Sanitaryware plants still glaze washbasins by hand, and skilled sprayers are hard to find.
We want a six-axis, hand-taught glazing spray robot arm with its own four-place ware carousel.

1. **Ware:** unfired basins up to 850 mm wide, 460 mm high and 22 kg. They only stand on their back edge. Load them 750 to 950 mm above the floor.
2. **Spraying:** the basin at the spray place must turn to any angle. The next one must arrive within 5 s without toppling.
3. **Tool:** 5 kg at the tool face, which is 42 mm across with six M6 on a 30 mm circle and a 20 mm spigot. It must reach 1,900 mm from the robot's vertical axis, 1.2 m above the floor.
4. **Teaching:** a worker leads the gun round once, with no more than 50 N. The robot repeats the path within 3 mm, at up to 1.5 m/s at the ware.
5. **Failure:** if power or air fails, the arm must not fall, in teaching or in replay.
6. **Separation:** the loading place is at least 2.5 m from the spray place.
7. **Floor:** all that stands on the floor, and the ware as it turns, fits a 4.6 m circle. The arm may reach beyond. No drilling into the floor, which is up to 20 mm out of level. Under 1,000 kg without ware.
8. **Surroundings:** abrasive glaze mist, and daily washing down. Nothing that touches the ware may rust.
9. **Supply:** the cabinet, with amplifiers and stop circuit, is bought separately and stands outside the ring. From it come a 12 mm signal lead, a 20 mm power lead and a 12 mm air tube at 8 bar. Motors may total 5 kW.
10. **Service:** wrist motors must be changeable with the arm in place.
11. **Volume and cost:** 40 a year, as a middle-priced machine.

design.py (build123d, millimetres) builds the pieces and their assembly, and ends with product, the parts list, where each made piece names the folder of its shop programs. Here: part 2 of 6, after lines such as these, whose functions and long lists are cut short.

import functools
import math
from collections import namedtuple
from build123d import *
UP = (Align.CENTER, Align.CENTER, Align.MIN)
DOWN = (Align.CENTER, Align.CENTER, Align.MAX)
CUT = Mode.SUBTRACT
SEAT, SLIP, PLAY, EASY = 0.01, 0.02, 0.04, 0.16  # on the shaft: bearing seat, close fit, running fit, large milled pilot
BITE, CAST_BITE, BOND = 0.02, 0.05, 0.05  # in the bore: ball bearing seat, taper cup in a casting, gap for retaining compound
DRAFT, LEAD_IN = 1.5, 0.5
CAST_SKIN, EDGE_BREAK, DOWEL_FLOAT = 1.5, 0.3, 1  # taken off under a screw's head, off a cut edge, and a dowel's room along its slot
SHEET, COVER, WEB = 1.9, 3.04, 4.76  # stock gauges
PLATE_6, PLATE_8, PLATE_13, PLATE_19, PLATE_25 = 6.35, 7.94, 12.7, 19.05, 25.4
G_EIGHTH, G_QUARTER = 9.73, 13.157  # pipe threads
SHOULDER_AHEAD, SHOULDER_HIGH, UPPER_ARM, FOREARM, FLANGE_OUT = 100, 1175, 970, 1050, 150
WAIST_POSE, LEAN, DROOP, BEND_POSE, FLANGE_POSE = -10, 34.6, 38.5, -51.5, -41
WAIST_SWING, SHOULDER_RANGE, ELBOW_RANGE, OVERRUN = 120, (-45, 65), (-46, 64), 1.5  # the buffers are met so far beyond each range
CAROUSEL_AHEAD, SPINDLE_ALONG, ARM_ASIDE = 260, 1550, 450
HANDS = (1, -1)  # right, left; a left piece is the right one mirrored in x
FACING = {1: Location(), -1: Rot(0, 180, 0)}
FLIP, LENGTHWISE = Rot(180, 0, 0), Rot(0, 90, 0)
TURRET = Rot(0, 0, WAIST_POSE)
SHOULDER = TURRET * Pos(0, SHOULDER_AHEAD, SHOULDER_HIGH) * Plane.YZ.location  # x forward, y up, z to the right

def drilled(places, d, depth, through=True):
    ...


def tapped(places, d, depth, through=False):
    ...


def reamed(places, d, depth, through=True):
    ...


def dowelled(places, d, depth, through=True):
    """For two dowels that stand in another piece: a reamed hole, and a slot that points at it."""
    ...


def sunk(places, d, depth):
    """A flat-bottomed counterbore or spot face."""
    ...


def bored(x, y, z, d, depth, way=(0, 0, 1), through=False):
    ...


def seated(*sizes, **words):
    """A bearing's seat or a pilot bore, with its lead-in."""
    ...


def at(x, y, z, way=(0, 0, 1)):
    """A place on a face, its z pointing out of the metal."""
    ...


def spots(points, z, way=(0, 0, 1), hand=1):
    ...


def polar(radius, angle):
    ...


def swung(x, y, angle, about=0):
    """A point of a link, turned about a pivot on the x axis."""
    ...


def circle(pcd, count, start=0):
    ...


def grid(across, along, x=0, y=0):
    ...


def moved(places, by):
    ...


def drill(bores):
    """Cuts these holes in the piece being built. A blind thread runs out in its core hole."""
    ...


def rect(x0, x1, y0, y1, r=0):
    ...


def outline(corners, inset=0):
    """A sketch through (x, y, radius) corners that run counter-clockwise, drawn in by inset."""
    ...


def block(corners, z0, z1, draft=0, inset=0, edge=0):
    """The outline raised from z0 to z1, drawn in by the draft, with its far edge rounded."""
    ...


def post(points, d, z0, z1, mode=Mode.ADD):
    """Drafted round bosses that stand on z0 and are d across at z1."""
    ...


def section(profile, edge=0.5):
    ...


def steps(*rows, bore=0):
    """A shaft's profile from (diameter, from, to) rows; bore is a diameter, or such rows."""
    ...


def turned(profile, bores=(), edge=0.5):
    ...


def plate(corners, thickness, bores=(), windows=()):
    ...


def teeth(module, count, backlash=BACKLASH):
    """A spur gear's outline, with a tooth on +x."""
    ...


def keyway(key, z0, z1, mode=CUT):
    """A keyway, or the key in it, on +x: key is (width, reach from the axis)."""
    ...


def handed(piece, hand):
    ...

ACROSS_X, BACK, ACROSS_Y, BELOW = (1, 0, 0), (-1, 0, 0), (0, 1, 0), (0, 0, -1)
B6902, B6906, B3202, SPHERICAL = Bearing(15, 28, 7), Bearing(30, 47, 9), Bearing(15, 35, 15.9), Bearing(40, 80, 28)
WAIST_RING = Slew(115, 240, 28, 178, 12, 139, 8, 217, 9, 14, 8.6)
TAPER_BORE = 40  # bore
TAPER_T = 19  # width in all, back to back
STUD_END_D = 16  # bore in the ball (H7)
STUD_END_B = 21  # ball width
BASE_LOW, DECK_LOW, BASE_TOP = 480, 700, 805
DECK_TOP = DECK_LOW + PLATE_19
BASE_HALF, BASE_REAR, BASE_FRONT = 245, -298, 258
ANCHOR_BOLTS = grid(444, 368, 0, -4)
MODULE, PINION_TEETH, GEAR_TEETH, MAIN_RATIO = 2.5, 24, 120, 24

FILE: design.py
SHOULDER_RATIO = 35  # lets the shoulder's brake hold 1.5 times the arm's weight without air
CENTRES, GEAR_TIP = MODULE * (PINION_TEETH + GEAR_TEETH) / 2, MODULE * (GEAR_TEETH + 2) / 2
# Pinions, sectors and the waist's gear have induction-hardened flanks, for about 1,100 MPa against 790 at peak torque, and run shut in, in grease.
PINION_LOW, PINION_TOP, PINION_BORE, PINION_KEY = 47, 74, 32, (10, 19.3)
OUTBOARD = PINION_TOP + 1  # where the pinion's own bearing begins
HUB_END = OUTBOARD + B6906.width
PINION = steps((MODULE * (PINION_TEETH + 2), PINION_LOW, PINION_TOP), (35, PINION_TOP, OUTBOARD), bore=PINION_BORE)
CLUTCH_D, CLUTCH_FLANGE, DRIVE_BOLTS = 100, 110, grid(92, 92)
# The housing centres the clutch and carries the pinion's far end; a flat opens it to the gear.
HOUSING_D, COLLAR_D, COLLAR, HOUSING_END, HOUSING_FLAT = 108, 116, 4, HUB_END + 2, CENTRES - GEAR_TIP - 1.5
NOSE_D, PINION_ROOM = 84, 70
PINION_HOUSING = [(COLLAR_D - 0.5, 0), (COLLAR_D - 0.5, COLLAR), (HOUSING_D + CAST_BITE, COLLAR), (HOUSING_D + CAST_BITE, PINION_LOW),
                  *steps((NOSE_D, 62, HOUSING_END), bore=[(CLUTCH_D, 0, 45), (PINION_ROOM, 45, OUTBOARD), (B6906.outside - SEAT, OUTBOARD, HUB_END), (43, HUB_END, HOUSING_END)])]
NIPPLE_AT = at(-NOSE_D / 2, 0, 68, BACK)  # greases the pinion's teeth
PINION_HOUSING_HOLES = [tapped([NIPPLE_AT], 6, (NOSE_D - PINION_ROOM) / 2, True)]


def housing_seat(x, y, z, way, thickness):
    return [bored(x, y, z, COLLAR_D, COLLAR, (0, 0, way)), seated(x, y, z - way * COLLAR, HOUSING_D, thickness - COLLAR, (0, 0, way), True)]


Servo = namedtuple("Servo", "frame length shaft pilot pcd screw")
SERVO_750, SERVO_400, SERVO_200 = Servo(80, 138, 19, 70, 90, 6), Servo(60, 118, 14, 50, 70, 4), Servo(60, 101, 14, 50, 70, 4)
MAIN_GEARBOX, WRIST_GEARBOX, SERVO_FLANGE = 80, 65, 8  # from the mounting face to the motor
INPUT_END, CARRIER_END = 38, 54


def square(size, r=6):
    return rect(-size / 2, size / 2, -size / 2, size / 2, r)


def make_servo_case(s):
    """Its flange's face on z = 0, the shaft along +z; brake and encoder lie in the rear."""
    with BuildPart() as case:
        add(block(square(s.frame, 4), 0, -s.length, edge=3))
        with Locations(*spots(circle(s.pcd + 2 * s.screw, 4, 45), -SERVO_FLANGE)):
            Cylinder(2.1 * s.screw, s.length, align=DOWN, mode=CUT)
        Cylinder(s.pilot / 2 - PLAY / 2, 3, align=UP)
        with Locations((s.frame / 2, 0, 30 - s.length)):
            Box(16, 22, 30)  # plug of the hybrid cable
        drill([drilled(spots(circle(s.pcd, 4, 45), 0), s.screw + 0.5, SERVO_FLANGE), sunk([at(0, 0, 3)], s.shaft + 0.1, 33)])
    return case.part


def make_servo_shaft(s):
    with BuildPart() as shaft:
        revolve(section(steps((s.shaft, -29.9, 30))), axis=Axis.Z)
        keyway((5, s.shaft / 2 + 2), 8, 28, Mode.ADD)
    return shaft.part


def make_gearbox_input(s):
    with BuildPart() as hub:
        revolve(section(steps((s.shaft + 14, 4, INPUT_END), bore=[(s.shaft + 0.02, 4, 30), (0, 30, INPUT_END)])), axis=Axis.Z)
        keyway((5, s.shaft / 2 + 2.2), 4, 30)
    return hub.part


def gearbox_rear(s, length):
    """The motor's flange, and the room of the input hub."""
    add(block(square(s.frame, 4), -length, 10 - length))
    drill([sunk([at(0, 0, -length, BELOW)], s.pilot, 3.5), sunk([at(0, 0, -length, BELOW)], s.shaft + 14.1, CARRIER_END + 0.1), sunk(spots(circle(s.pcd, 4, 45), -length, BELOW), s.screw, 9.5)])


def planet_carrier(s, length):
    return s.shaft + 14, INPUT_END + 0.1 - length, CARRIER_END - length


def make_main_gearbox():
    with BuildPart() as case:
        revolve(section(steps((88, 10 - MAIN_GEARBOX, -10), (60 - PLAY, -10, -6))), axis=Axis.Z)
        add(block(square(CLUTCH_FLANGE), -22, -10))
        gearbox_rear(SERVO_750, MAIN_GEARBOX)
        drill([drilled(spots(DRIVE_BOLTS, -10), 9, 12), sunk([at(0, 0, -6)], 22.1, 36)])
    return case.part


def make_main_output():
    with BuildPart() as shaft:
        revolve(section(steps(planet_carrier(SERVO_750, MAIN_GEARBOX), (22, CARRIER_END - MAIN_GEARBOX, HUB_END))), axis=Axis.Z)
        keyway((6, 13.5), 3, 31, Mode.ADD)
    return shaft.part


def make_clutch_field():
    with BuildPart() as field:
        add(block(square(CLUTCH_FLANGE), -10, 0))
        revolve(section(steps((CLUTCH_D - PLAY, -1, 22))), axis=Axis.Z)
        drill([drilled(spots(DRIVE_BOLTS, 0), 9, 10), drilled([at(0, 0, 22)], 38.1, 32), sunk([at(0, 0, -10, BELOW)], 60, 4.5)])
    return field.part


def make_clutch_rotor():
    with BuildPart() as rotor:
        revolve(section(steps((38, -5.8, 22.2), (CLUTCH_D - 4, 22.2, 33), bore=21.98)), axis=Axis.Z)
        keyway((6, 13.8), -6, 33)
    return rotor.part


def make_clutch_armature():
    """Springs keep it engaged; while the coil holds it off, for teaching, it runs free on the gearbox's shaft."""
    with BuildPart() as hub:
        revolve(section(steps((CLUTCH_D - 4, 33, 44), (42, 44, PINION_LOW), (PINION_BORE - 0.02, PINION_LOW, PINION_TOP), (B6906.bore + SEAT, PINION_TOP, HUB_END), bore=22.02), 0.3), axis=Axis.Z)
        with Locations((15.5, 0, PINION_LOW + 2)):
            Box(7, PINION_KEY[0], PINION_TOP - PINION_LOW - 4, align=UP)
    return hub.part


def make_drive_pinion():
    with BuildPart() as gear:
        revolve(section(PINION), axis=Axis.Z)
        extrude(teeth(MODULE, PINION_TEETH), amount=OUTBOARD, mode=Mode.INTERSECT)
        keyway(PINION_KEY, PINION_LOW, OUTBOARD)
    return gear.part


def make_pinion_housing():
    with BuildPart() as housing:
        revolve(section(PINION_HOUSING), axis=Axis.Z)
        add(block(rect(HOUSING_FLAT, HOUSING_D, -HOUSING_D, HOUSING_D), PINION_LOW + 1, HOUSING_END), mode=CUT)
        drill(PINION_HOUSING_HOLES)
    return housing.part


# A buffer is a polyurethane block between two steel plates. It is struck end on and bears on a cast lug; its screw only keeps it there.
# At 1,200 N/mm it takes the shoulder's 58 J in 10 mm, at 12 kN, and the elbow's 42 J in 8.5 mm
BUFFER_WIDE, BUFFER_HIGH, BUFFER_BLOCK, BUFFER_PLATE, BUFFER_BORE, BUFFER_THREAD, LUG_STOCK = 40, 26, 45, 3, 14, 15, 3
BUFFER_LONG, BUFFER_PLAN = BUFFER_BLOCK + 2 * BUFFER_PLATE, rect(-BUFFER_WIDE / 2, BUFFER_WIDE / 2, -BUFFER_HIGH / 2, BUFFER_HIGH / 2, 3)
SEAT_CUT, SEAT_CUT_DEEP = rect(-30, 30, 0, 15, 7), BUFFER_HIGH / 2 + 1  # faces a lug
# A link that is turned so far about a pivot on the x axis strikes with the face that lies aside of its middle line, on side +1 or -1, so far out.
Stop = namedtuple("Stop", "turn side out aside z about", defaults=(0,))


def behind_stop(s, along, behind):
    return swung(s.out + along, s.side * (s.aside + BUFFER_LONG + behind), s.turn, s.about)


def stop_plan(s, *sizes):
    """A rectangle, along a buffer's seat and behind it."""
    return [(*behind_stop(s, along, behind), r) for along, behind, r in rect(*sizes)][::s.side]


def stop_seats(stops, hand):
    """Each with z along its buffer, and y toward the robot's middle."""
    ways = [(behind_stop(s, 0, 0), polar(1, s.turn - 90 * s.side), s.z) for s in stops]
    return [Plane((hand * x, y, z), x_dir=(v, -hand * u, 0), z_dir=(hand * u, v, 0)).location for (x, y), (u, v), z in ways]


def face_lugs(stops, hand):
    add([seat * Rot(90, 0, 0) * block(SEAT_CUT, -BUFFER_HIGH, SEAT_CUT_DEEP) for seat in stop_seats(stops, hand)], mode=CUT)


def make_buffer_layer(thickness, bore):
    return plate(BUFFER_PLAN, thickness, [drilled([at(0, 0, thickness)], bore, thickness)])


def ring_screw(bore, out=8):
    """The set screw's place in an encoder ring's hub."""
    return at(bore / 2 + out, 0, 14, ACROSS_X)


def make_encoder_ring(d, bore):
    return turned(steps((d, 0, 10), (bore + 16, 10, 18), bore=bore + PLAY), [tapped([ring_screw(bore)], 4, 8, True)])


READER_SCREWS = [(10, -12), (10, 12)]


def make_encoder_reader():
    """Its face on x = 0."""
    return plate(rect(0, 17, -18, 18, 2), 12, [drilled(spots(READER_SCREWS, 12), 3.4, 12)])


# ---------------------------------------------------------------- base
BASE_PLAN, BASE_WALL, SILL, RECESS = rect(-BASE_HALF, BASE_HALF, BASE_REAR, BASE_FRONT, 20), 11, 592, 205
RIBS = (-265, -110, 120, 232)
CORNER_BOSS, CORNER_D = (-246, -268), 30  # takes the left rear screw
DECK_BOLTS = [CORNER_BOSS if (side, y) == (-1, RIBS[0]) else (side * 225, y) for side in HANDS for y in RIBS]
LEDGE_SCREWS = [(side * 225, 38) for side in HANDS]
BASE_POCKETS = [(side, RIBS[k] + 13, RIBS[k + 1] - 13) for side in HANDS for k in range(3) if (side, k) != (1, 1)]
COVER_HIGH = 660
REAR = Pos(0, BASE_REAR + (COVER_HIGH - BASE_LOW) * math.tan(math.radians(DRAFT)), COVER_HIGH) * Rot(90 - DRAFT, 0, 0)
COVER_SCREWS = grid(270, 256)
DECK_HALF = 241
JUNCTION = Pos(DECK_HALF, -100, 738) * Plane.YZ.location
JUNCTION_SCREWS, JUNCTION_WAY, GROMMET_D = [(x, DECK_LOW + PLATE_19 / 2 - 738) for x in (-90, 0, 90)], (60, -66), 40
AIR_WAY, AIR_WAY_D = (23, -66), 18
BOND_RIB, BOND_RIB_TOP, BOND_HIGH = rect(-268, -228, -290, -246, 7), 657, 645  # takes the booth's bonding strap
BOND_SCREW = at(-251, -284, BOND_HIGH, (0, -1, 0))
BOND_SEAT, BOND_SEAT_LOW = rect(-282, -238, BOND_SCREW.position.Y - 15, BOND_SCREW.position.Y, 7), BOND_HIGH - 8  # milled flat and left bare under the strap
CLAMP_HOLES = grid(440, 284)  # hold the casting while its rims are milled
BASE_HOLES = [tapped(spots(DECK_BOLTS, DECK_LOW), 10, 24), drilled(spots(ANCHOR_BOLTS, BASE_LOW, BELOW), 17.5, SILL - BASE_LOW),
              tapped([REAR * p for p in spots(COVER_SCREWS[::2], 0)], 6, BASE_WALL, True), drilled([JUNCTION * at(*JUNCTION_WAY, 0)], GROMMET_D, BASE_WALL + 2),
              drilled([JUNCTION * at(*AIR_WAY, 0)], AIR_WAY_D, BASE_WALL + 2), tapped([BOND_SCREW], 6, 12), drilled(spots(CLAMP_HOLES, SILL), 6.6, 8)]
WAIST_LOW = DECK_TOP - 2
WAIST_TOP = WAIST_LOW + WAIST_RING.width
WAIST_DRIVE = Pos(0, -CENTRES, DECK_LOW)
# A dog under the waist's gear meets a polyurethane pad on a block that is welded to the deck: 240 J in 18 mm, at about 35 kN
STOP_RADIUS, STOP_WIDE, STOP_HALF, STOP_PAD_LONG, STOP_BLOCK_LONG = 144, 40, 10, 45, 22
STOP_DOG = [(*polar(STOP_RADIUS + r * STOP_WIDE / 2, 90 + side * STOP_HALF), 3) for r, side in ((-1, 1), (-1, -1), (1, -1), (1, 1))]
STOP_DOG_SCREWS = [(side * 11, 135) for side in HANDS]
STOP_DOG_HOLES = [tapped(spots(STOP_DOG_SCREWS, PLATE_25), 12, PLATE_25, True)]
WAIST_STOPS = [Rot(0, 0, 90 + side * (WAIST_SWING + OVERRUN + STOP_HALF)) * Pos(STOP_RADIUS, side * STOP_PAD_LONG, DECK_TOP) * Rot(0, 0, 90 * side) for side in HANDS]
STOP_BLOCK, STOP_PAD_THREAD = rect(0, STOP_BLOCK_LONG, -STOP_WIDE / 2 - 3, STOP_WIDE / 2 + 3, 3), at(0, 0, PLATE_25 / 2, ACROSS_X)
STOP_BLOCK_HOLES = [drilled(moved([STOP_PAD_THREAD], STOP_BLOCK_LONG), 9, STOP_BLOCK_LONG)]
WAIST_ENCODER_D, WAIST_ENCODER_BORE = 200, 110
WAIST_READER = Pos(0, 0, DECK_LOW) * Rot(0, 0, 90) * FLIP * Pos(WAIST_ENCODER_D / 2 + 0.3, 0)
# A laser measures the distance to the comb of the holder that comes next to the spray place, 175 from its spindle. The carousel is indexed only
# if that is right within 5 mm, which is 1.6 degrees and inside the detent's catch; a blinded sensor stops it too
HOLDER_SENSOR, SENSOR_SCREWS, SENSOR_HALF, SENSOR_DEEP = Pos(DECK_HALF, CAROUSEL_AHEAD - 175, DECK_LOW + PLATE_19 / 2) * Plane.YZ.location, [(-21, 0), (21, 0)], 28, 22
DECK_EAR = rect(CORNER_BOSS[0] - CORNER_D / 2, -DECK_HALF, -291, CORNER_BOSS[1] + CORNER_D / 2, 14)
DECK = [DECK_EAR[0], *rect(-DECK_HALF, DECK_HALF, -291, 252, 16)[1:], DECK_EAR[2][:2], DECK_EAR[3]]
DECK_HOLES = [drilled(spots(DECK_BOLTS, PLATE_19), 11, PLATE_19), drilled([at(0, 0, PLATE_19)], 198, PLATE_19), seated(0, 0, PLATE_19, WAIST_RING.outside + PLAY, DECK_TOP - WAIST_LOW),
              *housing_seat(0, -CENTRES, 0, -1, PLATE_19), tapped(spots(circle(WAIST_RING.outer_pcd, WAIST_RING.count, 15), WAIST_LOW - DECK_LOW), 8, WAIST_LOW - DECK_LOW, True),
              tapped([Pos(0, -CENTRES) * p for p in spots(DRIVE_BOLTS, PLATE_19)], 8, PLATE_19, True),
              tapped([Pos(0, 0, -DECK_LOW) * WAIST_READER * p for p in spots(READER_SCREWS, 0)], 3, 8), tapped([Pos(0, 0, -DECK_LOW) * JUNCTION * p for p in spots(JUNCTION_SCREWS, 0)], 6, 13),
              tapped([Pos(0, 0, -DECK_LOW) * HOLDER_SENSOR * p for p in spots(SENSOR_SCREWS, 0)], 4, 10), tapped(spots(LEDGE_SCREWS, PLATE_19), 10, PLATE_19, True)]
LEDGE, TOP_WALL, TOP_SKIN, LUGS, LUG_SINK = 740, 6, 10, (-215, 165), 10
TOP_INSET = (DECK_TOP - BASE_LOW) * math.tan(math.radians(DRAFT))
LUG_WIDE, FEED_PAD_IN, FEED_PAD_HIGH = 56, 193, 13  # a pad inside each lug feeds the top as it freezes
CONE_SCREWS = circle(384, 6)
LUG_PLUGS = [at(side * (BASE_HALF - TOP_INSET - 1.5), y, 772, (side, 0, 0)) for side in HANDS for y in LUGS]  # for lifting eyes
BASE_TOP_HOLES = [drilled(spots(DECK_BOLTS + LEDGE_SCREWS, LEDGE), 11, LEDGE - DECK_TOP), sunk(spots(DECK_BOLTS + LEDGE_SCREWS, LEDGE), 17.5, 11), tapped(spots(CONE_SCREWS, BASE_TOP), 6, TOP_SKIN, True),
                  tapped([REAR * p for p in spots(COVER_SCREWS[1::2], 0)], 6, TOP_WALL, True), sunk(LUG_PLUGS, 30, LUG_SINK), tapped(moved(LUG_PLUGS, -LUG_SINK), 12, 22, True),
                  drilled([REAR * at(0, DECK_LOW + NIPPLE_AT.position.Z - COVER_HIGH, 0)], 22, TOP_WALL)]  # behind the rear cover, for a grease gun


def side_rect(side, x0, x1, y0, y1, r):
    return rect(*sorted((side * x0, side * x1)), y0, y1, r)


def base_skin():
    with BuildPart() as skin:
        add(block(BASE_PLAN, BASE_LOW, DECK_LOW, DRAFT))
        add(block(BOND_RIB, BASE_LOW, BOND_RIB_TOP, DRAFT))
        post([CORNER_BOSS], CORNER_D, BOND_RIB_TOP, DECK_LOW)
        for side, y0, y1 in BASE_POCKETS:
            add(block(side_rect(side, RECESS - 3, 300, y0, y1, 10), DECK_LOW, SILL, DRAFT), mode=CUT)
    return skin.part


@functools.cache
def base_casting():
    with BuildPart() as base:
        add(base_skin())
        with BuildPart(mode=CUT):  # the room inside
            add(block(BASE_PLAN, BASE_LOW, DECK_LOW, DRAFT, BASE_WALL))
            for side, y0, y1 in BASE_POCKETS:
                add(block(side_rect(side, RECESS - BASE_WALL - 6, 300, y0 - (60 if y0 < RIBS[1] else 32), y1 + (60 if y1 > RIBS[2] else 32), 10), DECK_LOW, SILL - 8, DRAFT), mode=CUT)
            post(ANCHOR_BOLTS, 42, SILL - 8, BASE_LOW, CUT)
        add(block(rect(-120, 120, BASE_REAR - 30, BASE_REAR + 40), DECK_LOW, 545, DRAFT), mode=CUT)  # reaches the waist drive
    return base.part


def make_base():
    with BuildPart() as base:
        add(base_casting())
        add(block(BOND_SEAT, BOND_SEAT_LOW, DECK_LOW), mode=CUT)
        drill(BASE_HOLES)
    return base.part


def make_deck():
    return plate(DECK, PLATE_19, DECK_HOLES)


def make_stop_dog():
    return plate(STOP_DOG, PLATE_25, STOP_DOG_HOLES)


def make_stop_block():
    return plate(STOP_BLOCK, PLATE_25, STOP_BLOCK_HOLES)


def make_stop_pad():
    return plate(rect(-STOP_PAD_LONG, 0, -STOP_WIDE / 2, STOP_WIDE / 2, 3), 25, [sunk([STOP_PAD_THREAD], 8, 10)])


def make_holder_sensor():
    with BuildPart() as sensor:
        add(block(rect(-SENSOR_HALF, SENSOR_HALF, -15, 15, 4), 0, SENSOR_DEEP))
        Cylinder(10, SENSOR_DEEP + 8, align=UP)
        drill([drilled(spots(SENSOR_SCREWS, SENSOR_DEEP), 4.5, SENSOR_DEEP), sunk([at(0, 0, SENSOR_DEEP + 8)], 16, 6)])
    return sensor.part


def base_top_skin():
    with BuildPart() as skin:
        add(block(BASE_PLAN, DECK_TOP, LEDGE, DRAFT, TOP_INSET))
        post([CORNER_BOSS], CORNER_D, DECK_TOP, LEDGE)
        add(block(rect(-RECESS - 15, RECESS + 15, BASE_REAR, BASE_FRONT, 20), DECK_TOP, BASE_TOP, DRAFT, TOP_INSET, 8))
        for side in HANDS:
            for y in LUGS:
                add(block(side_rect(side, 203, BASE_HALF - TOP_INSET - 0.6, y - LUG_WIDE / 2, y + LUG_WIDE / 2, 7), LEDGE, BASE_TOP - 8, DRAFT, edge=2))
    return skin.part


@functools.cache
def base_top_casting():
    with BuildPart() as top:
        add(base_top_skin())
        add(block(rect(-RECESS - 15, RECESS + 15, BASE_REAR, BASE_FRONT, 20), DECK_TOP, BASE_TOP - TOP_SKIN, DRAFT, TOP_INSET + TOP_WALL, 3), mode=CUT)
        for side in HANDS:
            for y in LUGS:
                add(block(side_rect(side, FEED_PAD_IN, RECESS + 12, y - LUG_WIDE / 2, y + LUG_WIDE / 2, 7), BASE_TOP - TOP_SKIN, BASE_TOP - TOP_SKIN - FEED_PAD_HIGH, 3, 2))
        post([(0, 0)], 210, BASE_TOP, BASE_TOP - TOP_SKIN, CUT)
    return top.part


def make_base_top():
    with BuildPart() as top:
        add(base_top_casting())
        drill(BASE_TOP_HOLES)
    return top.part


COVER_FLANGE, COVER_DEEP, COVER_WALL = 7, 52, 5
COVER_PLAN, COVER_DOME = rect(-234, 234, -139, 139, 12), rect(-228, 228, -120, 120, 24)
RECEIVER_D, RECEIVER_LONG, RECEIVER_UP, RECEIVER_FOOT = 156, 390, 12, 3
RECEIVER_SCREWS, RECEIVER_PORTS, PORT_OUT = grid(190, 172, 0, RECEIVER_UP), [(40, -84), (-40, -84)], 68
RECEIVER_WAYS = spots(RECEIVER_PORTS, COVER_DEEP)
RECEIVER = REAR * Pos(0, RECEIVER_UP, COVER_DEEP)
RECEIVER_AXIS, ELBOW_SIZE, DRAIN_AT = RECEIVER_D / 2 + 10, 18, (110, RECEIVER_PORTS[0][1])
DRAIN_PORT = Plane((DRAIN_AT[0] + ELBOW_SIZE / 2, DRAIN_AT[1] - RECEIVER_UP, PORT_OUT), x_dir=(0, -1, 0), z_dir=ACROSS_X).location
GAUGE_PORT = at(RECEIVER_LONG / 2 + 6, 0, RECEIVER_AXIS, ACROSS_X)
COVER_SEAT = COVER_FLANGE - CAST_SKIN  # spot-faced
REAR_COVER_HOLES = [sunk(spots(COVER_SCREWS, COVER_FLANGE), 13, CAST_SKIN), drilled(spots(COVER_SCREWS, COVER_SEAT), 6.6, COVER_SEAT),
                    tapped(spots(RECEIVER_SCREWS, COVER_DEEP), 6, 14, True), drilled(RECEIVER_WAYS, AIR_WAY_D, COVER_WALL)]


def rear_cover_skin():
    with BuildPart() as skin:
        add(block(COVER_PLAN, 0, COVER_FLANGE, DRAFT))
        add(block(COVER_DOME, 0, COVER_DEEP, 6, edge=8))
    return skin.part


@functools.cache
def rear_cover_casting():
    with BuildPart() as cover:
        add(rear_cover_skin())
        add(block(COVER_DOME, 0, COVER_DEEP - COVER_WALL, 6, COVER_WALL, 3), mode=CUT)
        for x, y in RECEIVER_SCREWS:
            add(block(rect(x - 11, x + 11, *sorted((y - math.copysign(11, y), math.copysign(114, y))), 5), COVER_DEEP - 4, COVER_DEEP - 14, 3))
    return cover.part


def make_rear_cover():
    with BuildPart() as cover:
        add(rear_cover_casting())
        drill(REAR_COVER_HOLES)
    return cover.part


def make_air_receiver():
    """Along x, its feet on z = 0."""
    r, half, centre = RECEIVER_D / 2, RECEIVER_LONG / 2, RECEIVER_AXIS
    with BuildPart() as tank:
        with BuildSketch(Plane.XY.offset(centre)):
            add(outline([(-half, 0), (half, 0), (half, r, 62), (-half, r, 62)]))
            with Locations(*[(x, r) for x in (-125, 0, 125)]):
                Circle(1.5)  # weld seams
        revolve(axis=Axis((0, 0, centre), ACROSS_X))
        for x in sorted({x for x, _ in RECEIVER_SCREWS}):
            add(block(rect(x - 14, x + 14, -96, 96, 5), 0, RECEIVER_FOOT))
            add(block(rect(x - 14, x + 14, -30, 30), RECEIVER_FOOT, 20))
        with Locations(*[(x, y - RECEIVER_UP, PORT_OUT) for x, y in [*RECEIVER_PORTS, DRAIN_AT]]):  # air in, air out and drain, by elbows
            Box(ELBOW_SIZE, ELBOW_SIZE, ELBOW_SIZE)
            Cylinder(8, 26, align=UP, rotation=(-90, 0, 0))
        with Locations(*[(x, y - RECEIVER_UP, PORT_OUT) for x, y in RECEIVER_PORTS]):
            Cylinder(8, 22, align=DOWN)
        with Locations(GAUGE_PORT):
            Cylinder(10, 10, align=DOWN)
        drill([drilled(spots([(x, y - RECEIVER_UP) for x, y in RECEIVER_SCREWS], RECEIVER_FOOT), 6.6, RECEIVER_FOOT), sunk([DRAIN_PORT], G_QUARTER, 11), sunk([GAUGE_PORT], G_EIGHTH, 11)])
    return tank.part

def make_dump_valve():
    """Vents and drains the receiver; drawn shut, its handle toward +x."""
    with BuildPart() as valve:
        revolve(section(steps((G_QUARTER, -9, 0), (19, 0, 33), bore=[(0, -9, 24), (G_QUARTER, 24, 33)])), axis=Axis.Z)
        for z, long in ((0, 5), (22, 11)):
            with BuildSketch(Plane.XY.offset(z)):
                RegularPolygon(10, 6, major_radius=False)
                Circle(G_QUARTER / 2 + 1, mode=CUT)
            extrude(amount=long)
        with Locations(Plane((0, 0, 12), x_dir=ACROSS_Y, z_dir=ACROSS_X)):
            Cylinder(5, 17, align=UP)
            with Locations((0, 0, 17)):
                Box(24, 5.5, 10, align=UP)
    return valve.part


def make_gauge():
    return turned(steps((G_EIGHTH, -8, 0), (14, 0, 8), (37, 8, 28), (39, 28, 34), bore=[(0, -8, 32), (34, 32, 34)]))


JUNCTION_PLAN, JUNCTION_DEEP, JUNCTION_WALL = rect(-120, 120, -98, 98, 14), 82, 6
LID_SCREWS = grid(218, 174)
BOARD_SIZE, BOARD_AT, BOARD_THICK, STANDOFF = (120, 110), (-10, 26), 1.6, 10
BOARD_SCREWS = grid(BOARD_SIZE[0] - 10, BOARD_SIZE[1] - 10)
FUSES_AT = [(-44, -24), (42, 22)]  # the holders' pegs
EARTH_AT, LUG_THICK = (85, 20), 0.8
JUNCTION_BOSSES = [(x + BOARD_AT[0], y + BOARD_AT[1]) for x, y in BOARD_SCREWS]
SIGNAL_SOCKET, POWER_SOCKET = (at(x, -96.9, 42, (0, -1, 0)) for x in (-70, -10))  # of two sizes, so that neither takes the other's plug
AIR_INLET, JUNCTION_OUTLET = at(50, -96.9, 52, (0, -1, 0)), at(-118.9, -10, 44, (-1, 0, 0))
SENSOR_INLET = at(118.9, -28, 44, ACROSS_X)
JUNCTION_HOLES = [drilled(spots(JUNCTION_SCREWS, JUNCTION_WALL), 6.6, JUNCTION_WALL), drilled([at(*JUNCTION_WAY, JUNCTION_WALL)], GROMMET_D, JUNCTION_WALL), tapped(spots(LID_SCREWS, JUNCTION_DEEP), 5, 12),
                  tapped(spots(JUNCTION_BOSSES, JUNCTION_WALL + STANDOFF), 3, 8), sunk([SIGNAL_SOCKET, JUNCTION_OUTLET], 46, 0.6), sunk([POWER_SOCKET], 52, 0.6), sunk([AIR_INLET, SENSOR_INLET], 30, 0.6),
                  tapped(moved([SIGNAL_SOCKET], -0.6), 32, 7, True), tapped(moved([POWER_SOCKET], -0.6), 40, 7, True), tapped(moved([JUNCTION_OUTLET], -0.6), 36, 7, True), tapped(moved([AIR_INLET, SENSOR_INLET], -0.6), 20, 7, True),
                  tapped(spots([EARTH_AT], JUNCTION_WALL + STANDOFF), 5, 9), drilled([at(*AIR_WAY, JUNCTION_WALL)], AIR_WAY_D, JUNCTION_WALL)]
JUNCTION_LID_HOLES = [drilled(spots(LID_SCREWS, COVER), 5.5, COVER)]


def connector_box_skin():
    return block(JUNCTION_PLAN, JUNCTION_DEEP, 0, DRAFT, edge=4)


@functools.cache
def connector_box_casting():
    with BuildPart() as box:
        add(connector_box_skin())
        with BuildPart(mode=CUT):
            add(block(JUNCTION_PLAN, JUNCTION_DEEP, JUNCTION_WALL, DRAFT, JUNCTION_WALL + 1))
            for x, y in LID_SCREWS:
                cx, cy = x + math.copysign(12, x), y + math.copysign(12, y)
                add(block(rect(cx - 22, cx + 22, cy - 22, cy + 22, 10), JUNCTION_WALL, JUNCTION_DEEP, DRAFT), mode=CUT)
        post(JUNCTION_BOSSES, 9, JUNCTION_WALL, JUNCTION_WALL + STANDOFF)
        post([EARTH_AT], 12, JUNCTION_WALL, JUNCTION_WALL + STANDOFF)
    return box.part


def make_connector_box():
    with BuildPart() as box:
        add(connector_box_casting())
        drill(JUNCTION_HOLES)
    return box.part


def make_connector_lid():
    return plate(JUNCTION_PLAN, COVER, JUNCTION_LID_HOLES)


def make_clutch_board():
    """Fuses the 24 V rail, releases the three clutches through two safety relays and shares out the signals."""
    return plate(rect(-BOARD_SIZE[0] / 2, BOARD_SIZE[0] / 2, -BOARD_SIZE[1] / 2, BOARD_SIZE[1] / 2), BOARD_THICK, [drilled(spots(BOARD_SCREWS, BOARD_THICK), 3.2, BOARD_THICK), drilled(spots(FUSES_AT, BOARD_THICK), 2.7, BOARD_THICK)])


def make_fitting(thread, collar, body, high, bore):
    """A socket, inlet or conduit gland that screws into a wall; its collar bears on z = 0."""
    return turned(steps((thread, -8, 0), (collar, 0, 6), (body, 6, high), bore=bore))


def make_conduit_gland():
    return turned(steps((36, -8, 0), (45, 0, 4), (70, 4, 18), (56, 18, 30), bore=[(30, -8, 8), (45.5, 8, 30)]), edge=1)


def make_ring_terminal():
    """Its wire leaves along +x."""
    with BuildPart() as lug:
        with BuildSketch():
            Circle(4.75)
            Rectangle(9, 3.4, align=(Align.MIN, Align.CENTER))
            Circle(2.65, mode=CUT)
        extrude(amount=LUG_THICK)
        with BuildSketch(Plane.YZ.offset(7.3)):
            with Locations((0, 2)):
                Circle(2.45)
        extrude(amount=10.5)
    return lug.part


# ---------------------------------------------------------------- waist
CONE_FLANGE, CONE_TOP, NECK_LOW, NECK_TOP, NECK_D, NECK_SLIM, NECK_BORE, NECK_FLANGE = 12, 912, 800, 1000, 185, 176, 153, 15
CONE_FOOT, CONE_HEAD, CONE_STEP = 400, 286, BASE_TOP + CONE_FLANGE / 2
CONE_SKIN = [(CONE_FOOT, BASE_TOP), (CONE_FOOT - 0.5, CONE_STEP), (CONE_FOOT - 4.5, CONE_STEP), (CONE_FOOT - 5, BASE_TOP + CONE_FLANGE), (367, BASE_TOP + CONE_FLANGE), (CONE_HEAD, CONE_TOP)]
CONE_BORE, CONE_CORE = NECK_SLIM + 4, NECK_SLIM - 4  # the bore is milled in one set-up with the screws' holes
CONE = [(356, BASE_TOP), *CONE_SKIN, (CONE_CORE, CONE_TOP), (CONE_CORE + 0.5, CONE_TOP - 8), (CONE_HEAD - 7, CONE_TOP - 8), (354, BASE_TOP + 10)]
CONE_HOLES = [drilled(spots(CONE_SCREWS, BASE_TOP, BELOW), 6.6, CONE_FLANGE), bored(0, 0, CONE_TOP - 8, CONE_BORE, 8, BELOW, True)]
COLLAR_TOP, GEAR_LOW, GEAR_TOP, WAIST_BORE = 944, 749, 777, 92
WAIST_BOLTS, NECK_BOLTS = circle(WAIST_RING.inner_pcd, WAIST_RING.count), circle(169, 8, 22.5)
NECK = steps((NECK_SLIM, NECK_LOW, COLLAR_TOP), (NECK_D, COLLAR_TOP, NECK_TOP), bore=[(WAIST_RING.bore, NECK_LOW, NECK_LOW + NECK_FLANGE), (NECK_BORE, NECK_LOW + NECK_FLANGE, NECK_TOP)])
NECK_HOLES = [drilled(spots(WAIST_BOLTS, NECK_LOW, BELOW), 9, NECK_FLANGE), tapped(spots(NECK_BOLTS, NECK_TOP), 8, 22)]
WAIST_HUB = steps((WAIST_ENCODER_BORE, 678, 712), (WAIST_RING.bore - PLAY, 712, GEAR_TOP), (160, GEAR_TOP, NECK_LOW), (WAIST_RING.bore - PLAY, NECK_LOW, NECK_LOW + 6), bore=WAIST_BORE)
WAIST_HUB_HOLES = [drilled(spots(WAIST_BOLTS, NECK_LOW), 9, NECK_LOW - GEAR_TOP)]
WAIST_GEAR = steps((166, WAIST_TOP, GEAR_LOW), (2 * GEAR_TIP, GEAR_LOW, GEAR_TOP), bore=WAIST_RING.bore)
WAIST_GEAR_HOLES = [drilled(spots(WAIST_BOLTS, GEAR_TOP), 9, GEAR_TOP - WAIST_TOP), drilled(spots(STOP_DOG_SCREWS, GEAR_TOP), 13, GEAR_TOP - GEAR_LOW)]


def cone_skin():
    return turned([(0, BASE_TOP), *CONE_SKIN, (0, CONE_TOP)], edge=0)


def cone_casting():
    return turned(CONE, edge=0)


def make_cone():
    return turned(CONE, CONE_HOLES, 0)


def make_neck():
    return turned(NECK, NECK_HOLES)


def make_waist_hub():
    return turned(WAIST_HUB, WAIST_HUB_HOLES)


def make_waist_gear():
    with BuildPart() as gear:
        revolve(section(WAIST_GEAR), axis=Axis.Z)
        extrude(teeth(MODULE, GEAR_TEETH), amount=GEAR_TOP, mode=Mode.INTERSECT)
        drill(WAIST_GEAR_HOLES)
    return gear.part


def make_v_ring():
    """Drawn free: 2 % under the neck's size, its lip 0.5 into the cone."""
    bore, lip = 0.98 * NECK_SLIM, CONE_TOP - 0.5
    return turned([(bore, CONE_TOP + 3), (CONE_BORE + 4, lip), (CONE_BORE + 8, lip), (NECK_D - 2, CONE_TOP + 3), (NECK_D - 2, COLLAR_TOP), (bore, COLLAR_TOP)], edge=0)


# ---------------------------------------------------------------- turret: saddle, cheeks, pods and side lid
# Cheeks, pods and lid are drawn about the shoulder's axis: x forward, y up, z outward from the robot's middle.
# The left side carries the shoulder's drive and the valves; the right side, only the elbow's drive.
CHEEK_PAD, CHEEK_IN, CHEEK_OUT, DRIVE_FACE, BEARING_FACE, SECTOR_IN = 110, 115, 125, 155, 148, 80
SKIRT_TOP, POD_TOP, LID_TOP, POD_WALL, RIGHT_POD_TOP, RIGHT_POD_DRAFT = 200, 280, 380, 5, 215, 6
SADDLE_BOLTS, SADDLE_WAY, HOSE_WAY = [(-222, -118), (-125, -122), (-222, -76), (-168, -76)], (-175, -112), (-212, 82)
SADDLE_DOWELS, HOSE_WAY_D, DOWEL_DEEP = [(-229, -97), (-143, -97)], 32, 16
TIE_AT, TIE_BOSS = polar(181, -48), 38  # a bar ties the cheeks together ahead of the shoulder
TIE_BAR, TIE_BAR_HOLES = steps((32, -CHEEK_PAD, CHEEK_PAD)), [tapped([at(0, 0, hand * CHEEK_PAD, (0, 0, hand)) for hand in HANDS], 12, 24)]
ANCHOR, ANCHOR_SCREWS = (-590, 225), [(-315, 10), (-315, 70), (-265, 62)]
PILLARS = [(-120, 85), (-240, 105), (-163, -148), (-265, -100)]
POD_EARS = {-1: [(132, 5), (-20, 157), (-20, -163)], 1: [(92, 20), (-20, -92), (-268, 160)]}
DRIVE_ANGLE = {-1: 180, 1: 135}
DRIVE_AT = {hand: polar(CENTRES, DRIVE_ANGLE[hand]) for hand in HANDS}
SECTOR_HALF, LEVER, LEVER_POSE, SECTOR_BORE, SECTOR_HUB, LOBE = 70.5, 134, 233, 50, 55, 16
SECTOR_POSE = {hand: DRIVE_ANGLE[hand] - 9 for hand in HANDS}
# The buffers meet a sector's edges, or the right one's lever; over the 5 degrees of their stroke all else stays clear, and the pinion in mesh
BUFFER_OUT, LUG_LOW, LUG_RADII = 116, SECTOR_IN + 3, (105, 151)
SHOULDER_STOPS = {hand: [Stop(SECTOR_POSE[hand] - SECTOR_HALF + SHOULDER_RANGE[0] - OVERRUN, -1, BUFFER_OUT, 0, LUG_LOW + BUFFER_HIGH / 2),
                         Stop(edge + SHOULDER_RANGE[1] + OVERRUN, 1, BUFFER_OUT, aside, LUG_LOW + BUFFER_HIGH / 2)] for hand, edge, aside in ((1, LEVER_POSE, LOBE), (-1, SECTOR_POSE[-1] + SECTOR_HALF, 0))}
# Each sector runs in a case: the cheek, a rim that is screwed to it, and a disc that turns with the sector on a felt strip in that rim
DISC_D, FELT, FELT_WIDE, CASE_IN, CASE_WALL, CASE_LOW, CASE_EAR, CASE_PCD = 2 * GEAR_TIP + 2, 2, 8, GEAR_TIP + 2.5, 3.5, 74, 5, 294
CASE_EARS = {hand: (45, 100, DRIVE_ANGLE[hand] + 26 * hand, 240, 312) for hand in HANDS}
CASE_SCREWS = {hand: [polar(CASE_PCD / 2, a) for a in CASE_EARS[hand]] for hand in HANDS}
REGULATORS, REGULATOR_FEET = [(-180, 131), (-284, -35)], [(side * 31, 12) for side in HANDS]
REGULATOR_SCREWS = [(x + u, y + v) for x, y in REGULATORS for u, v in REGULATOR_FEET]
GUN_VALVE_AT, GUN_VALVE_FEET, VALVE_THICK = (-34, 92), [(side * 8, -9) for side in HANDS], 18
GUN_VALVE_SCREWS = [(GUN_VALVE_AT[0] + u, GUN_VALVE_AT[1] + v) for u, v in GUN_VALVE_FEET]
PILOT_VALVE_AT, PILOT_VALVE_FEET = (82, -2), [(side * 17.5, 9) for side in HANDS]  # it lies with its coil downward
PILOT_VALVE_SCREWS = [(PILOT_VALVE_AT[0] - v, PILOT_VALVE_AT[1] - u) for u, v in PILOT_VALVE_FEET]
SPLITTER_AT, SPLITTER_FEET, SPLITTER_THICK = (-38, -85), [(side * 56, 0) for side in HANDS], 18
SPLITTER_SCREWS = [(SPLITTER_AT[0] + u, SPLITTER_AT[1] + v) for u, v in SPLITTER_FEET]
SPLITTER_PLUGS = [(x, y) for y in (14, -14) for x in (-36, -12, 12, 36)]
SHOULDER_ENCODER_D = 81
CHEEK_PLAN = {-1: [(175, -175, 100), (175, 175, 160), (-200, 208, 40), (-292, 172, 22), (-377, 78, 100), (-377, -130, 110), (-176, -251, 25)],
              1: [(175, -175, 100), (175, 150, 150), (-60, 208, 150), (-245, 208, 50), (-350, 120, 40), (-350, -25, 30), (-232, -142, 20), (-100, -146, 10), (-75, -175, 10)]}
POD_PLAN = [(-44, -19, 60), (-89, 146, 45), (-200, 206, 45), (-286, 166, 26), (-319, 62, 8), (-346, 18, 60), (-314, -142, 110), (-176, -248, 32)]
SKIRT_PLAN = [(125, -105, 80), (125, 115, 80), (-190, 186, 80), (-374, 108, 110), (-374, -138, 130), (-190, -215, 60)]
RIGHT_POD_PLAN = [(85, -85, 60), (85, 130, 70), (-60, 202, 80), (-225, 202, 55), (-300, 110, 40), (-300, 10, 40), (-130, -85, 60)]
MOTOR_TOWER = [(DRIVE_AT[1][0] + x, DRIVE_AT[1][1] + y, r) for x, y, r in square(140, 55)]
SADDLE_PAD, ANCHOR_PAD = rect(-240, -108, -135, -60, 12), rect(-331, -249, -6, 86, 14)
SADDLE_SPIGOT, SADDLE_FLOOR, SADDLE_PARTING, SADDLE_TOP, SWEEP = 4, 19, 40, 116, CASE_IN + CASE_WALL + 3
SADDLE_PLAN = rect(-CHEEK_PAD - 4, CHEEK_PAD + 4, -145, 100, 14)
SADDLE_STEP, STEP_PLAN = 7, rect(-66, 66, 66, 200, 8)  # the floor's front lies lower, so that the balancers' eyes pass over its screws
SADDLE_SCREWS = [at(x, y, SADDLE_FLOOR - CAST_SKIN - SADDLE_STEP * (y > STEP_PLAN[0][1])) for x, y in NECK_BOLTS]
SADDLE_SEATS = [sunk([p for p in moved(SADDLE_SCREWS, CAST_SKIN) if round(p.position.Z) == z], 15, CAST_SKIN) for z in (SADDLE_FLOOR, SADDLE_FLOOR - SADDLE_STEP)]  # spot-faced
SADDLE_SIDES = [Pos(0, 0, -NECK_TOP) * TURRET.inverse() * SHOULDER * FACING[hand] for hand in HANDS]
SADDLE_HOLES = [drilled(spots(NECK_BOLTS, 0, BELOW), 9, SADDLE_FLOOR),
                tapped([side * p for side, hand in zip(SADDLE_SIDES, HANDS) for p in spots(SADDLE_BOLTS, CHEEK_PAD, hand=hand)], 12, 26, True),
                reamed([side * p for side, hand in zip(SADDLE_SIDES, HANDS) for p in spots(SADDLE_DOWELS, CHEEK_PAD, hand=hand)], 10, DOWEL_DEEP, False),
                drilled([SADDLE_SIDES[1] * p for p in spots([SADDLE_WAY], CHEEK_PAD, hand=-1)], 32, 26)]
LID_RIDGE, LID_SEAT = Plane((-178, 0, LID_TOP + 10), x_dir=(*polar(1, -21), 0), z_dir=(0, 0, 1)), 376
LID_BAND, PILLAR_TOP, PILLAR_D, PILLAR_THREAD = 22, LID_SEAT - 14, 16, 6.5
PILLAR = steps((8, CHEEK_OUT - 9, CHEEK_OUT - 2.5), (6.2, CHEEK_OUT - 2.5, CHEEK_OUT), (PILLAR_D, CHEEK_OUT, PILLAR_TOP))
PILLAR_HOLES = [tapped([at(0, 0, PILLAR_TOP)], 6, 14)]


def on_wall(plan, k, along, z, draft):
    """A place on the drafted wall that starts at the plan's corner k."""
    a, b = Vector(plan[k][:2]), Vector(plan[k + 1][:2])
    run, lean = (b - a).normalized(), math.tan(math.radians(draft))
    out = Vector(run.Y, -run.X)
    return at(*(a + run * along - out * (z - CHEEK_OUT) * lean + Vector(0, 0, z)), out + Vector(0, 0, lean))


GLAND_PAD = {-1: 4, 1: 0}
GLAND_AT = {-1: on_wall(POD_PLAN, 3, 46, 242, DRAFT) * Pos(0, 0, GLAND_PAD[-1]), 1: on_wall(RIGHT_POD_PLAN, 5, 50, 176, RIGHT_POD_DRAFT)}


def saddle_skin():
    with BuildPart() as skin:
        loft([outline(square(NECK_D + 2, 92)), Pos(0, 0, SADDLE_PARTING) * outline(SADDLE_PLAN)], ruled=True)
        add(block(SADDLE_PLAN, SADDLE_PARTING, SADDLE_TOP, DRAFT))
        post([(0, 0)], NECK_BORE + 4, 0, -SADDLE_SPIGOT)
    return skin.part


@functools.cache
def saddle_casting():
    with BuildPart() as saddle:
        add(saddle_skin())
        loft([Pos(0, 0, z) * outline(rect(-half, half, rear, 200, r)) for z, half, rear, r in ((SADDLE_FLOOR, 86.5, -97, 45), (46, 87.5, -134, 12), (SADDLE_TOP, 89.5, -136, 12))], ruled=True, mode=CUT)
        with BuildSketch(Plane.YZ):  # room for the sectors' cases
            with Locations((SHOULDER_AHEAD, SHOULDER_HIGH - NECK_TOP)):
                Circle(SWEEP)
            add(outline(rect(-200, 200, 0, SADDLE_FLOOR)), mode=CUT)
        extrude(amount=2 * CHEEK_PAD, both=True, mode=CUT)
        with Locations(*[at(hand * (CASE_LOW - 4), SHOULDER_AHEAD, SHOULDER_HIGH - NECK_TOP, (hand, 0, 0)) for hand in HANDS]):
            Cylinder(SWEEP, CHEEK_PAD, align=UP, mode=CUT)
        add(block(STEP_PLAN, SADDLE_FLOOR - SADDLE_STEP, SADDLE_PARTING), mode=CUT)
        post([(0, 0)], 110, SADDLE_FLOOR, -SADDLE_SPIGOT, CUT)
    return saddle.part


def make_saddle():
    with BuildPart() as saddle:
        add(saddle_casting())
        Box(2 * CHEEK_PAD, 4 * SWEEP, 4 * SWEEP, mode=Mode.INTERSECT)
        with BuildSketch():
            Circle(NECK_BORE)
            Circle((NECK_BORE - EASY) / 2, mode=CUT)
        extrude(amount=-5, mode=CUT)
        drill(SADDLE_SEATS + SADDLE_HOLES)
    return saddle.part


READER = Rot(0, 0, 90) * Pos(SHOULDER_ENCODER_D / 2 + 0.3, 0, BEARING_FACE)


def cheek_seats(hand):
    # The shoulder bearing is tight on its journal and slides into the cheek, so that no press force crosses its rollers
    (x, y), floor = DRIVE_AT[hand], CHEEK_IN + SPHERICAL.width
    return [seated(0, 0, CHEEK_IN, SPHERICAL.outside + BOND, SPHERICAL.width, BELOW), bored(0, 0, BEARING_FACE, 72, BEARING_FACE - floor, through=True), *housing_seat(hand * x, y, DRIVE_FACE, 1, DRIVE_FACE - CHEEK_IN)]


def cheek_dowels(hand):
    return dowelled(spots(SADDLE_DOWELS[::-1], CHEEK_PAD, BELOW, hand), 10, CHEEK_OUT - CHEEK_PAD)  # the hole lies toward the shoulder, the slot behind it


def cheek_holes(hand):
    thick, (x, y), ears = CHEEK_OUT - CHEEK_PAD, DRIVE_AT[hand], spots(POD_EARS[hand], CHEEK_OUT, hand=hand)
    common = [drilled(ears, 5, CHEEK_OUT - LUG_LOW), tapped(ears, 6, 12),
              tapped([Pos(hand * x, y) * p for p in spots(DRIVE_BOLTS, DRIVE_FACE)], 8, 16), drilled(spots([*SADDLE_BOLTS, TIE_AT], CHEEK_PAD, BELOW, hand), 13.5, thick),
              drilled(spots(ANCHOR_SCREWS, CHEEK_PAD, BELOW, hand), 11, thick), tapped(stop_seats(SHOULDER_STOPS[hand], hand), 8, BUFFER_THREAD), tapped([READER * p for p in spots(READER_SCREWS, 0)], 3, 8),
              tapped(spots(CASE_SCREWS[hand], CHEEK_IN, BELOW, hand), 4, 6.5)]
    valves = [drilled(spots([SADDLE_WAY], CHEEK_PAD, BELOW, hand), 32, thick), drilled(spots([HOSE_WAY], CHEEK_OUT, hand=hand), HOSE_WAY_D, thick), tapped(spots(PILLARS, CHEEK_OUT, hand=hand), 8, thick, True),
              *[tapped(spots(points, CHEEK_OUT, hand=hand), d, CHEEK_OUT - CHEEK_IN, True) for points, d in ((REGULATOR_SCREWS, 5), (SPLITTER_SCREWS, 4), (GUN_VALVE_SCREWS + PILOT_VALVE_SCREWS, 3))]]
    return common + valves * (hand < 0)


READER_PAD, BEARING_BOSS = rect(-21, 21, 30, 61, 6), 104
LUG_BACKING, LUG_BACKING_TOP = rect(90, 166, -116, 0, 12), CHEEK_OUT + 10  # stiffens the right cheek under its short lug


def drive_boss(hand):
    return [(DRIVE_AT[hand][0] + x, DRIVE_AT[hand][1] + y, r) for x, y, r in square(CLUTCH_FLANGE + 14, 14)]


@functools.cache
def cheek_casting(hand):
    with BuildPart() as cheek:
        add(block(CHEEK_PLAN[hand], CHEEK_OUT, CHEEK_IN, DRAFT))
        add(block(drive_boss(hand), CHEEK_OUT, DRIVE_FACE, DRAFT))
        post([(0, 0)], BEARING_BOSS, CHEEK_OUT, BEARING_FACE)
        add(block(READER_PAD, CHEEK_OUT, BEARING_FACE, DRAFT))
        for pad in (SADDLE_PAD, ANCHOR_PAD):
            add(block(pad, CHEEK_IN, CHEEK_PAD, DRAFT))
        post([TIE_AT], TIE_BOSS, CHEEK_IN, CHEEK_PAD)
        if hand > 0:
            add(block(LUG_BACKING, CHEEK_OUT, LUG_BACKING_TOP, DRAFT))
        with BuildSketch(Plane.XY.offset(CHEEK_IN)) as lug:  # between the two buffers
            Circle(LUG_RADII[1])
            Circle(LUG_RADII[0], mode=CUT)
            add([outline(stop_plan(s, -400, 400, -400, -LUG_STOCK)) for s in SHOULDER_STOPS[hand]], mode=CUT)
            fillet(lug.vertices().sort_by_distance((0, 0, 0))[2:], 4)
        extrude(lug.sketch, amount=CHEEK_IN - LUG_LOW, dir=BELOW, taper=DRAFT)
    return handed(cheek.part, hand)


def cheek(hand):
    with BuildPart() as piece:
        add(cheek_casting(hand))
        face_lugs(SHOULDER_STOPS[hand], hand)
        drill(cheek_seats(hand) + cheek_dowels(hand) + cheek_holes(hand))
    return piece.part


def make_right_cheek():
    return cheek(1)


def make_left_cheek():
    return cheek(-1)


def gear_case(hand):
    """Open where the pinion's housing stands, and notched over the saddle's pad."""
    drive, flat = Rot(0, 0, DRIVE_ANGLE[hand]) * Pos(CENTRES, 0, DRIVE_FACE) * FLIP, -HOUSING_FLAT - 0.3
    with BuildPart() as case:
        revolve(section(steps((2 * (CASE_IN + CASE_WALL), CASE_LOW, CHEEK_IN), bore=2 * CASE_IN), 0), axis=Axis.Z)
        for angle in CASE_EARS[hand]:
            add(Rot(0, 0, angle) * block(rect(CASE_PCD / 2 - 7, CASE_IN + 2.5, -7, 7, 2), CHEEK_IN - CASE_EAR, CHEEK_IN))
        with BuildPart(mode=Mode.PRIVATE) as housing:
            revolve(section([(0, COLLAR), *[(d + 0.6, z) for d, z in PINION_HOUSING[2:6]], (0, HOUSING_END)], 0), axis=Axis.Z)
            add(block(rect(-HOUSING_D, flat, -HOUSING_D, HOUSING_D), PINION_LOW + 1.3, HOUSING_END), mode=CUT)
            add(block(rect(flat - 5, 0, -28, 28), COLLAR, HOUSING_END))
        add(drive * housing.part, mode=CUT)
        add(block(SADDLE_PAD, CHEEK_PAD - 0.5, CHEEK_IN, inset=-1.5), mode=CUT)
        drill([drilled(spots(CASE_SCREWS[hand], CHEEK_IN), 4.5, CASE_EAR)])
    return handed(case.part, hand)


def make_right_gear_case():
    return gear_case(1)


def make_left_gear_case():
    return gear_case(-1)


def make_felt_strip():
    """As it lies in the rim, its ends against the pinion's housing on +x."""
    with BuildPart() as felt:
        revolve(section(steps((2 * CASE_IN - BOND, -FELT_WIDE / 2, FELT_WIDE / 2), bore=2 * (CASE_IN - FELT)), 0), axis=Axis.Z)
        add(block(rect(0, CENTRES, -18, 18), -FELT_WIDE, FELT_WIDE), mode=CUT)
    return felt.part


def make_tie_bar():
    return turned(TIE_BAR, TIE_BAR_HOLES)


def mirrored(place, hand):
    p, way = place.position, Plane(place).z_dir
    return at(hand * p.X, p.Y, p.Z, (hand * way.X, way.Y, way.Z))


EAR_HIGH = 12


def pod_seats(hand):
    return [sunk(spots(POD_EARS[hand], CHEEK_OUT + EAR_HIGH, hand=hand), 13, CAST_SKIN)]  # spot-faced


def pod_holes(hand):
    return [drilled(spots(POD_EARS[hand], CHEEK_OUT, BELOW, hand), 6.6, EAR_HIGH), tapped([mirrored(GLAND_AT[hand], hand)], 36, POD_WALL + GLAND_PAD[hand] + 2, True)]


def pod_skin(hand):
    with BuildPart() as skin:
        if hand < 0:
            add([block(POD_PLAN, CHEEK_OUT, POD_TOP, DRAFT, edge=2), block(SKIRT_PLAN, CHEEK_OUT, SKIRT_TOP, 24, edge=10)])
            wall = Plane(POD_PLAN[3][:2], x_dir=Vector(POD_PLAN[4][:2]) - Vector(POD_PLAN[3][:2]), z_dir=(0, 0, 1))
            add(wall.location * block(rect(6, 90, -GLAND_PAD[hand], 20, 8), CHEEK_OUT, POD_TOP - 4, DRAFT, edge=2))  # under the gland
        else:
            add([block(RIGHT_POD_PLAN, CHEEK_OUT, RIGHT_POD_TOP, RIGHT_POD_DRAFT, edge=10), block(MOTOR_TOWER, CHEEK_OUT, LID_TOP + 4, DRAFT, edge=10)])
        post(POD_EARS[hand], 26, CHEEK_OUT, CHEEK_OUT + EAR_HIGH)
    return handed(skin.part, hand)


@functools.cache
def pod_casting(hand):
    if hand < 0:
        room = [block(POD_PLAN, CHEEK_OUT, POD_TOP, DRAFT, POD_WALL), block(SKIRT_PLAN, CHEEK_OUT, SKIRT_TOP - POD_WALL, 24, POD_WALL + 0.5, 5)]
    else:
        room = [block(RIGHT_POD_PLAN, CHEEK_OUT, RIGHT_POD_TOP - POD_WALL, RIGHT_POD_DRAFT, POD_WALL + 1, 5), block(MOTOR_TOWER, CHEEK_OUT, LID_TOP + 4 - POD_WALL, DRAFT, POD_WALL, 5)]
    with BuildPart() as pod:
        add(pod_skin(hand))
        add([handed(shape, hand) for shape in room], mode=CUT)
    return pod.part


def pod(hand):
    with BuildPart() as piece:
        add(pod_casting(hand))
        drill(pod_seats(hand) + pod_holes(hand))
    return piece.part


def make_right_pod():
    return pod(1)


def make_left_pod():
    return pod(-1)


SIDE_LID_HOLES = [sunk(spots(PILLARS, LID_SEAT + 14, hand=-1), 18, 14), drilled(spots(PILLARS, LID_SEAT, hand=-1), 6.6, LID_SEAT - PILLAR_TOP)]


def lid_shape(inset):
    """The lid's outside, or its room: a drafted drum under a low roof, with a band round its foot."""
    with BuildPart() as body:
        add(block(POD_PLAN, POD_TOP, LID_TOP + 20, 2.5, 6.5 + inset))
        with BuildSketch(Plane(LID_RIDGE.origin, x_dir=LID_RIDGE.x_dir, z_dir=-LID_RIDGE.y_dir)):
            Polygon((-200, -inset - 22), (0, -inset), (200, -inset - 16), (200, 40), (-200, 40), align=None)
        extrude(amount=300, both=True, mode=CUT)
        fillet([e for e in body.edges() if e.center().Z > LID_TOP - 20 and e.length < 300], 9 - inset)
        if not inset:
            add(block(POD_PLAN, POD_TOP, POD_TOP + LID_BAND, 6, 2.5))
    return body.part


@functools.cache
def side_lid_casting():
    with BuildPart() as lid:
        add(lid_shape(0))
        with BuildPart(mode=CUT):
            add(lid_shape(POD_WALL))
            post(PILLARS, 27, LID_TOP + 10, PILLAR_TOP, CUT)
    return handed(lid.part, -1)


def make_side_lid():
    with BuildPart() as lid:
        add(side_lid_casting())
        drill(SIDE_LID_HOLES)
    return lid.part


def make_lid_pillar():
    return turned(PILLAR, PILLAR_HOLES)


def make_regulator():
    """Sets the pressure on both sides of a balancer's piston."""
    with BuildPart() as valve:
        add(block(rect(-38, 38, -25, 25, 4), 0, 4))
        add(block(square(48, 4), 4, 90, edge=3))
        drill([drilled(spots(REGULATOR_FEET, 4), 5.5, 4)])
    return valve.part


def make_solenoid_valve(start, end, feet):
    """Outlets toward +y, supply toward -y, the coil at +x."""
    with BuildPart() as valve:
        add(block(rect(start, end, -13.5, 13.5, 1), 0, VALVE_THICK))
        add(block(rect(end - 25, end, 0, 38.5, 1), 1, VALVE_THICK - 1))
        with Locations(at(end, 27.5, VALVE_THICK / 2, ACROSS_X)):
            Cylinder(6.5, 8, align=UP)
        drill([drilled(spots(feet, VALVE_THICK), 3.3, VALVE_THICK)])
    return valve.part


def make_splitter():
    """Shares the turret's signal cable out; drawn with the leads' plugs on its sockets."""
    with BuildPart() as box:
        add(block(rect(-63.5, 63.5, -27.5, 27.5, 4), 0, SPLITTER_THICK))
        with Locations(*spots(SPLITTER_PLUGS, SPLITTER_THICK)):
            Cylinder(7.5, 22, align=UP)
        with Locations(at(63.5, 0, SPLITTER_THICK / 2, ACROSS_X)):
            Cylinder(7.5, 14, align=UP)
        drill([drilled(spots(SPLITTER_FEET, SPLITTER_THICK), 4.5, SPLITTER_THICK)])
    return box.part


# ---------------------------------------------------------------- shoulder shafts, sectors and balancers
CRANK_FACE, CRANK_SLOT, CONE_BACK, HUB_FACE, HUB_PILOT, JOURNAL_END = 22, 25, 34, 62, 60, 168
DISC_IN, SECTOR_OUT, CUP_BACK = SECTOR_IN - SHEET, SECTOR_IN + PLATE_25, CONE_BACK + TAPER_T
SHIM = 1  # behind each roller bearing's inner ring, picked to take out its play
SEAL_SLEEVE = steps((50, CRANK_FACE, CONE_BACK - SHIM), bore=TAPER_BORE + PLAY)
LEVER_ANGLE = {hand: LEVER_POSE - SECTOR_POSE[hand] for hand in HANDS}
SECTOR_PCD, SECTOR_BOLT_COUNT = 86, 12
SECTOR_BOLTS = circle(SECTOR_PCD, SECTOR_BOLT_COUNT)
SECTOR_HOLES = {hand: [seated(0, 0, PLATE_25 * (hand < 0), SECTOR_BORE, PLATE_25, (0, 0, -hand), True), drilled(spots(SECTOR_BOLTS, PLATE_25), 9, PLATE_25), tapped([at(*polar(LEVER, LEVER_ANGLE[hand]), PLATE_25)], 16, PLATE_25, True)] for hand in HANDS}
DISC_HOLES = {hand: [drilled([at(0, 0, SHEET)], SECTOR_BORE + 0.2, SHEET), drilled(spots(SECTOR_BOLTS, SHEET), 9, SHEET), drilled([at(*polar(LEVER, LEVER_ANGLE[hand]), SHEET)], 16.5, SHEET)] for hand in HANDS}
JOURNAL = [(SECTOR_BORE - PLAY, DISC_IN, CHEEK_IN - SHIM), (SPHERICAL.bore + SEAT, CHEEK_IN - SHIM, JOURNAL_END)]
TRUNNION = steps((HUB_PILOT - PLAY, HUB_FACE - 6, HUB_FACE), (104, HUB_FACE, DISC_IN), *JOURNAL)
TRUNNION_HOLES = [drilled(spots(SECTOR_BOLTS, DISC_IN), 9, DISC_IN - HUB_FACE)]
CRANK_SEAT = (TAPER_BORE + SEAT, -CUP_BACK - 2, CUP_BACK)
CRANK_SHAFT = steps(CRANK_SEAT, (45, CUP_BACK, HUB_FACE + 2), (104, HUB_FACE + 2, DISC_IN), *JOURNAL)
CRANK_SHAFT_HOLES = [tapped(spots(SECTOR_BOLTS, DISC_IN), 8, DISC_IN - HUB_FACE - 2, True)]
CRANK, CRANK_LAG, CRANK_HUB, CRANK_ARM, CRANK_KEY, KEY_LONG, KEY_HIGH = 80, 5, 30, 22, (12, 23.3), 40, 8
SHRINK = 0.05  # the crank is heated and shrunk on, and grips with 1,400 N m; its key only clocks it
CRANK_POSE = -DROOP - CRANK_LAG
KEY_ANGLE, KEY_FLOOR = CRANK_POSE + 180 - SECTOR_POSE[1], 15
BALL_HALF, LINK_SPACER_LONG = STUD_END_B / 2, 4
FORK_HALF, FORK_SLANT = STUD_END_B / 2 + LINK_SPACER_LONG + 0.1, 45  # the lock nut swings into the crank's fork, whose floor falls toward the rod
LINK_PIN, LINK_SCREW_AT = steps((STUD_END_D - SLIP, -CRANK_FACE, CRANK_FACE)), (CRANK_FACE + FORK_HALF) / 2
FORK_FLOOR = CRANK_HUB - 0.5
LINK_SPACER = steps((22, 0, LINK_SPACER_LONG), bore=STUD_END_D + 0.1)
CRANK_HOLES = [seated(0, 0, CRANK_FACE, TAPER_BORE - SHRINK, 2 * CRANK_FACE, through=True), reamed([at(-CRANK, 0, CRANK_FACE)], STUD_END_D, 2 * CRANK_FACE),
               tapped([at(-CRANK - CRANK_ARM, 0, LINK_SCREW_AT, BACK)], 4, CRANK_ARM - STUD_END_D / 2, True)]
